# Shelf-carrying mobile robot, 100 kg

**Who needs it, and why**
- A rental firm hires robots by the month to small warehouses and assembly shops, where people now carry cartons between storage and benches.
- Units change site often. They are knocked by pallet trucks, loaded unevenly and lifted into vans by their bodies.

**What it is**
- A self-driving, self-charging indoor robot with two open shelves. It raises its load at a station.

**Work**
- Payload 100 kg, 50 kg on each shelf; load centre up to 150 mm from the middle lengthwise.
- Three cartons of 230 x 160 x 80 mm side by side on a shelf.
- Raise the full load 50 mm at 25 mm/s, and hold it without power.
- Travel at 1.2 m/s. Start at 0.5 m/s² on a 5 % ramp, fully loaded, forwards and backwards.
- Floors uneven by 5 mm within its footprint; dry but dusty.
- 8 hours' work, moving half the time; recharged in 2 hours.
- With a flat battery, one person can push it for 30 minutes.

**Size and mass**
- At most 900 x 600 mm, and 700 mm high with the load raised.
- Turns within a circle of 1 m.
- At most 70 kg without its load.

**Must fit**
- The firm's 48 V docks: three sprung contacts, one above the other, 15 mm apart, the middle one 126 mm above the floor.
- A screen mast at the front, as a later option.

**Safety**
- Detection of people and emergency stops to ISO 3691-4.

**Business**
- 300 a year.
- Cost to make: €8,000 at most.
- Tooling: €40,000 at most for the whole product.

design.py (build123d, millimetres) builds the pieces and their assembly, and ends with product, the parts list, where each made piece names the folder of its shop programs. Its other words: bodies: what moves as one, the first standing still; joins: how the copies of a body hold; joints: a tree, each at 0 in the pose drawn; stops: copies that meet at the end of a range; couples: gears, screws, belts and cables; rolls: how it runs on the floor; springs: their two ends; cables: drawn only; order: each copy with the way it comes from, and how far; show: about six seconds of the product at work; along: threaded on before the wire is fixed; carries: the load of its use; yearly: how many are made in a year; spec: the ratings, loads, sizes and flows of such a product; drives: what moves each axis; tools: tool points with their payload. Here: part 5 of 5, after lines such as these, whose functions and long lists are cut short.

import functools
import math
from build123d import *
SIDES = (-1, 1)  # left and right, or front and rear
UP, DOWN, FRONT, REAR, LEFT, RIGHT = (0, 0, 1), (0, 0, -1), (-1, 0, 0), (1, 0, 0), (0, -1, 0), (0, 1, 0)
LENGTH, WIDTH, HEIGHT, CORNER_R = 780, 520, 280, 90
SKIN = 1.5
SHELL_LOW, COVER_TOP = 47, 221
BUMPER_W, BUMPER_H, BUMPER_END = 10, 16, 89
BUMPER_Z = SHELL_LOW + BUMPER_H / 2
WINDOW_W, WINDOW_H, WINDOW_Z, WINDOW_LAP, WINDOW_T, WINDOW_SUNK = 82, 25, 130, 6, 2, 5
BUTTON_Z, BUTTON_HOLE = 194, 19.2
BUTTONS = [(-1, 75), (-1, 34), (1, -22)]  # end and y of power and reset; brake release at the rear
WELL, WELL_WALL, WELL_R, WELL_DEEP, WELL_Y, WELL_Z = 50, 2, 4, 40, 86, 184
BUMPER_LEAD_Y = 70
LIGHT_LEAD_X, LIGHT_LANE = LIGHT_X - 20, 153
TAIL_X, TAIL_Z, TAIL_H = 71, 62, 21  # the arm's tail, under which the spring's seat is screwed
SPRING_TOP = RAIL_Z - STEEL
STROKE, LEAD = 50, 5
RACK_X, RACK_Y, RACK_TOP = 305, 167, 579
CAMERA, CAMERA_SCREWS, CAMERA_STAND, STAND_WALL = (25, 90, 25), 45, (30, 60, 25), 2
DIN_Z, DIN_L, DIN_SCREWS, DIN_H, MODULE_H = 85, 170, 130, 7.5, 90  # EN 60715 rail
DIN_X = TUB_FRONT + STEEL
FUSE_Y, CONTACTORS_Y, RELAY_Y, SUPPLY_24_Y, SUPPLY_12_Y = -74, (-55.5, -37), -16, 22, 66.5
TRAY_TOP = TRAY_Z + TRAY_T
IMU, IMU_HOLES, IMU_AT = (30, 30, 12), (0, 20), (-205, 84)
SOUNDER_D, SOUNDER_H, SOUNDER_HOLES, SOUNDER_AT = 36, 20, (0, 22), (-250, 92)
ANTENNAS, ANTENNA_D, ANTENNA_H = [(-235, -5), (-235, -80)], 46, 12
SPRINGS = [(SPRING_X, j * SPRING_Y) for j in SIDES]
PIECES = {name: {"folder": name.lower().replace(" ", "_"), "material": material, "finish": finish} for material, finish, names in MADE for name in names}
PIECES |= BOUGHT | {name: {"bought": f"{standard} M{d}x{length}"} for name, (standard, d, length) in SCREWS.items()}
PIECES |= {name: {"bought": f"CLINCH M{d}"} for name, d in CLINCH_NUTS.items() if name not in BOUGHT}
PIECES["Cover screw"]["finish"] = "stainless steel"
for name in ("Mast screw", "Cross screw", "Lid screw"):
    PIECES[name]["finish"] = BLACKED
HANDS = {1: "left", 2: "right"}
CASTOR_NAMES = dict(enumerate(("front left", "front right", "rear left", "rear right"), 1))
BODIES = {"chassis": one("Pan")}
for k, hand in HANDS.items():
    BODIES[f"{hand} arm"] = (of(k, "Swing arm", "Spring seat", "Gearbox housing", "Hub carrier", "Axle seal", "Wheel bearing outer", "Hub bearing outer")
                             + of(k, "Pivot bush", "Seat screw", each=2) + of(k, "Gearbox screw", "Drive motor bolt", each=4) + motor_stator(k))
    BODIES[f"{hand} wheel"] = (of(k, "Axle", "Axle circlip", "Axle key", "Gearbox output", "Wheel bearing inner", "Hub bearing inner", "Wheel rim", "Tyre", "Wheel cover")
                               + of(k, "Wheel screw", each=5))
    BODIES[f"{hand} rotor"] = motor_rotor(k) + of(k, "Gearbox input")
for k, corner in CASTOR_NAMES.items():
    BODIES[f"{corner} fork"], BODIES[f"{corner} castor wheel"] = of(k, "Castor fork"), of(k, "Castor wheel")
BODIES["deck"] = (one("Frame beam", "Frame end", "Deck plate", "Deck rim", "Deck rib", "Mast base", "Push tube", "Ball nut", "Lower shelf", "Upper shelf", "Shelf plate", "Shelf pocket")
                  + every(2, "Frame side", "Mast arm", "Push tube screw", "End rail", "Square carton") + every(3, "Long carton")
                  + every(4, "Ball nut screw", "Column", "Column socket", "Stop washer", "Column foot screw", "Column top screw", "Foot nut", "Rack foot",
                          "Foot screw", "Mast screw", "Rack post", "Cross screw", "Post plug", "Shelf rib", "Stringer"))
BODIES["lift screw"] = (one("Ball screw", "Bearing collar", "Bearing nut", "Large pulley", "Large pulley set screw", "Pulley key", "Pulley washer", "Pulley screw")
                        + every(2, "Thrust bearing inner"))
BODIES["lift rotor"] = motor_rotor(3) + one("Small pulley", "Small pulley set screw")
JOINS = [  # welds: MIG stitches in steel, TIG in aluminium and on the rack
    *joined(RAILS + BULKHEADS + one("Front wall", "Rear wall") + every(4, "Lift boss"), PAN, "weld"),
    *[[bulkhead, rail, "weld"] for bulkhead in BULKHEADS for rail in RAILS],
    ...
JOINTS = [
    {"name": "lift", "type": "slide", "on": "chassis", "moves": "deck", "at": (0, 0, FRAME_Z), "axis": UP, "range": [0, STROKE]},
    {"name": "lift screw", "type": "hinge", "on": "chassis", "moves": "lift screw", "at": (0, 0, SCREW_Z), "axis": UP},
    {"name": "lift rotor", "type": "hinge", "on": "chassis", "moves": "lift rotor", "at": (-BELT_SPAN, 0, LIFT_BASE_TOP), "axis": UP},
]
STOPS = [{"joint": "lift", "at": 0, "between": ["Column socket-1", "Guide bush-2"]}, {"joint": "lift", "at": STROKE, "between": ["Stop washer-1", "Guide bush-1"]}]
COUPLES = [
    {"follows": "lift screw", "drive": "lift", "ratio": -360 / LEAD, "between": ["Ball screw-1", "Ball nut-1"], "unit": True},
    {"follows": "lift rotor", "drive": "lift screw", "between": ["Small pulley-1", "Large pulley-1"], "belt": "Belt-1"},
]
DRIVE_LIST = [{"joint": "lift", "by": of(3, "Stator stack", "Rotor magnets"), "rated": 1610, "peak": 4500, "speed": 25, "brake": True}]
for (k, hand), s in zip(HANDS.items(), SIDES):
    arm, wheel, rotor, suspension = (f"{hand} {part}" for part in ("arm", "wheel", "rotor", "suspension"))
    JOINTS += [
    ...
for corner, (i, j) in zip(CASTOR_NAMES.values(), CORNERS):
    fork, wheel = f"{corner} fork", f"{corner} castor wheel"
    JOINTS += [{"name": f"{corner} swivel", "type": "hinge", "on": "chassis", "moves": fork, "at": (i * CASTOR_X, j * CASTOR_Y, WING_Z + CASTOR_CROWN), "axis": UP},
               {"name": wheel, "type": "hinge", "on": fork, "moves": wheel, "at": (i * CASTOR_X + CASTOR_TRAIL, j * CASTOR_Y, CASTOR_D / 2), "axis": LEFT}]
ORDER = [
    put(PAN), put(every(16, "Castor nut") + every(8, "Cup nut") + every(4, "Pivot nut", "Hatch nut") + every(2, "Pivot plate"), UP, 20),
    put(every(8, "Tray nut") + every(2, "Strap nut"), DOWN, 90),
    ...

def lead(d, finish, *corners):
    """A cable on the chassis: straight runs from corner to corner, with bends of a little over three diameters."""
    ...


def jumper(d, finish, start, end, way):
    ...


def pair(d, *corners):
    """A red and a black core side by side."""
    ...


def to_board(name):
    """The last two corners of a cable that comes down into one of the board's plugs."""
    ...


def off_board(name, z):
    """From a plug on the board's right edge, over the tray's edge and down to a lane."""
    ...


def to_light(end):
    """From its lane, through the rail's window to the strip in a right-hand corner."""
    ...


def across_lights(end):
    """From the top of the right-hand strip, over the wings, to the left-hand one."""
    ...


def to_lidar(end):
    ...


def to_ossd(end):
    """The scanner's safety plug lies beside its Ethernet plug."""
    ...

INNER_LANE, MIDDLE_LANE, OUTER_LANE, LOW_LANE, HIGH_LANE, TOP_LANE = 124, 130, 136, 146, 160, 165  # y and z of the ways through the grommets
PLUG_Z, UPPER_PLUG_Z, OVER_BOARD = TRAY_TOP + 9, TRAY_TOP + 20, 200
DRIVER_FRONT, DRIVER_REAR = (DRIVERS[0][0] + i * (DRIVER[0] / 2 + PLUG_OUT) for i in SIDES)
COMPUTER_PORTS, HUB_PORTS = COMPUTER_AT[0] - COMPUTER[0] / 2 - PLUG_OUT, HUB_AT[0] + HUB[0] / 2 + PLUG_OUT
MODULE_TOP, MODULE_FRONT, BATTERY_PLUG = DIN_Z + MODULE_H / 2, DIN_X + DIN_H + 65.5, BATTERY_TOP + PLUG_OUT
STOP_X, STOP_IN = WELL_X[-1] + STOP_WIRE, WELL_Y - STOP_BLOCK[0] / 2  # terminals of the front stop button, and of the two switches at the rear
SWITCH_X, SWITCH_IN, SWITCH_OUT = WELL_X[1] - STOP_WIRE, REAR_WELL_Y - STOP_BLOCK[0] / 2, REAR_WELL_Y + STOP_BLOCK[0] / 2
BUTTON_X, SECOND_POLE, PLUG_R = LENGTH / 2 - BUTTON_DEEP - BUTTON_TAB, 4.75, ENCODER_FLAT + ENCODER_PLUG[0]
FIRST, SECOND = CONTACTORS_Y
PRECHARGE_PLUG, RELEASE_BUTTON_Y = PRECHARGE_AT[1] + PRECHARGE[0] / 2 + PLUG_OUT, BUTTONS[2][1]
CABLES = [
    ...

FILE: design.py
    # stop circuit
    jumper(2.5, "yellow", (-304, -22, MODULE_TOP), (-304, SECOND - 3, MODULE_TOP), UP),
    jumper(2.5, "yellow", (-290, SECOND, MODULE_TOP), (-290, FIRST, MODULE_TOP), UP),

    lead(2.5, "yellow", (DIN_X + DIN_H + 95.5, RELAY_Y, 116), (-210, RELAY_Y, 116), (-210, PRECHARGE_PLUG, 116)),  # precharge coil
    lead(4, "yellow", (-236, -22, MODULE_TOP), (-236, -22, 162), (-236, -INNER_LANE, 162), (72, -INNER_LANE, 162), (72, -INNER_LANE, UPPER_PLUG_Z),
         (72, -72, UPPER_PLUG_Z), (DRIVER_FRONT, -72, UPPER_PLUG_Z)),  # brakes' supply and STO
    *[jumper(4, "yellow", (DRIVER_FRONT, j * 48, UPPER_PLUG_Z), (DRIVER_FRONT, j * 20, UPPER_PLUG_Z), FRONT) for j in SIDES],
    lead(3, "yellow", (-252, -22, MODULE_TOP), (-252, -22, 162), (-252, -MIDDLE_LANE, 162), *to_ossd(-1)),
    lead(3, "yellow", (-244, -10, MODULE_TOP), (-244, -10, HIGH_LANE), (-244, MIDDLE_LANE, HIGH_LANE), (284, MIDDLE_LANE, HIGH_LANE), *to_ossd(1)),
    lead(3, "yellow", (-244, -22, MODULE_TOP), (-244, -22, 162), (-244, -MIDDLE_LANE, 162), (298, -MIDDLE_LANE, 162), (298, -MIDDLE_LANE, 202),
         (298, RELEASE_BUTTON_Y - SECOND_POLE, 202), (335, RELEASE_BUTTON_Y - SECOND_POLE, BUTTON_Z), (BUTTON_X, RELEASE_BUTTON_Y - SECOND_POLE, BUTTON_Z)),  # brake release
    lead(3, "yellow", (STOP_X, -STOP_IN, WELL_Z), (STOP_X, -22, WELL_Z), (STOP_X, -22, MODULE_TOP)),
    lead(3, "yellow", (-BUTTON_X, BUTTONS[1][1], BUTTON_Z), (STOP_X, BUTTONS[1][1], BUTTON_Z), (STOP_X, -10, BUTTON_Z), (STOP_X, -10, MODULE_TOP)),
    lead(3, "yellow", (-289, -10, MODULE_TOP), (-289, -10, LOW_LANE), (-289, MIDDLE_LANE, LOW_LANE), (SWITCH_X, MIDDLE_LANE, LOW_LANE), (SWITCH_X, 146, 164),
         (SWITCH_X, 146, WELL_Z), (SWITCH_X, SWITCH_OUT, WELL_Z)),
    *[lead(3, "yellow", (x, -10, MODULE_TOP), (x, -10, LOW_LANE), (x, y, LOW_LANE), (end * 372, y, LOW_LANE), (end * 372, BUMPER_LEAD_Y, LOW_LANE),
           (end * 372, BUMPER_LEAD_Y, BUMPER_Z), (end * LENGTH / 2, BUMPER_LEAD_Y, BUMPER_Z)) for end, x, y in ((-1, -301, 98), (1, -295, OUTER_LANE))],
    lead(3, "grey", (-297, -22, MODULE_TOP), (-297, -22, 208), (-265, -22, 208), (-265, 68, 208), *to_board("relay")),
    # 12 V and the control board
    lead(3, "red", (-308, 56, MODULE_TOP), (-308, 56, 186), (-260, 38, OVER_BOARD), *to_board("supply")),
    lead(3, "grey", (-BUTTON_X, BUTTONS[0][1], BUTTON_Z), (-310, BUTTONS[0][1], BUTTON_Z), (-275, 53, OVER_BOARD), *to_board("button")),
    lead(3, "grey", (-BUTTON_X, BUTTONS[0][1] + SECOND_POLE, BUTTON_Z), (-336, BUTTONS[0][1] + SECOND_POLE, BUTTON_Z), (-336, MIDDLE_LANE, TOP_LANE),
         (304, MIDDLE_LANE, TOP_LANE), (304, 44, 182), (304, 44, BATTERY_PLUG)),  # wakes the battery
    *pair(1.6, (-240, SOUNDER_AT[1], TRAY_TOP + SOUNDER_H), (-240, SOUNDER_AT[1], OVER_BOARD), *to_board("sounder")),
    lead(3, "red", (COMPUTER_PORTS, 3, UPPER_PLUG_Z), (-216, 3, UPPER_PLUG_Z), (-216, 27, OVER_BOARD), *to_board("computer")),
    *pair(1.6, *off_board("front lights", LIGHT_LANE), *to_light(-1)),
    *pair(1.6, *off_board("rear lights", LIGHT_LANE), *to_light(1)),
    *[core for i in SIDES for core in pair(1.6, *across_lights(i))],
    # the computer's sensors
    lead(4, "green", (HUB_PORTS, -25, PLUG_Z), (COMPUTER_PORTS, -25, PLUG_Z)),
    lead(4, "green", (HUB_PORTS, -40, PLUG_Z), (-226, -40, PLUG_Z), (-226, -144, PLUG_Z), *to_lidar(-1)[1:]),
    lead(4, "green", (HUB_PORTS, -12, PLUG_Z), (-226, -12, PLUG_Z), (-226, OUTER_LANE, PLUG_Z), (-170, OUTER_LANE, HIGH_LANE), *to_lidar(1)),
    lead(4, "black", (-367, -35, WINDOW_Z + CAMERA[2] / 2 - 1), (-367, -35, 198), (COMPUTER_PORTS, -35, 198)),
    lead(3, "black", (IMU_AT[0], IMU_AT[1] - IMU[1] / 2, 175), (IMU_AT[0], 45, 175), (-214, 20, 175), (-214, -8, 175), (COMPUTER_PORTS, -8, 175)),
    *[lead(2, "black", (x, y, COVER_TOP + SKIN), (x, y, 198), (COMPUTER_PORTS, y, 198)) for x, y in ANTENNAS],
]

product = {
    "name": "Shelf-carrying mobile robot, 100 kg",
    "yearly": 300,
    "pieces": PIECES,
    "bodies": BODIES,
    "joins": JOINS,
    "joints": JOINTS,
    "stops": STOPS,
    "couples": COUPLES,
    "drives": DRIVE_LIST,
    "rolls": {"along": FRONT, "wheels": [[f"{hand} wheel", f"Tyre-{k}"] for k, hand in HANDS.items()] + [[f"{corner} castor wheel", f"Castor wheel-{k}"] for k, corner in CASTOR_NAMES.items()]},
    "tools": [{"on": "Deck plate-1", "at": (0, 0, HEIGHT), "payload_kg": 100}],
    "carries": [{"on": ["Lower shelf-1"], "newtons": 490}, {"on": ["Upper shelf-1"], "newtons": 490}],
    "springs": [{"copy": f"Suspension spring-{k}", "from": ["chassis", (x, y, SPRING_TOP)], "to": [f"{hand} arm", (x, y, TAIL_Z)]} for (k, hand), (x, y) in zip(HANDS.items(), SPRINGS)],
    "cables": CABLES,
    "order": ORDER,
    "show": [
        {"move": {"roll": 500}, "seconds": 2},
        {"move": {"lift": STROKE}, "seconds": 1.5},
        {"move": {"lift": 0}, "seconds": 1.5},
        {"move": {"roll": 0}, "seconds": 2},
    ],
    "spec": {"size": [LENGTH + 2 * BUMPER_W, WIDTH + 2 * BUMPER_W, RACK_TOP], "grams": 59000, "volts": 48, "run_hours": 8},
}
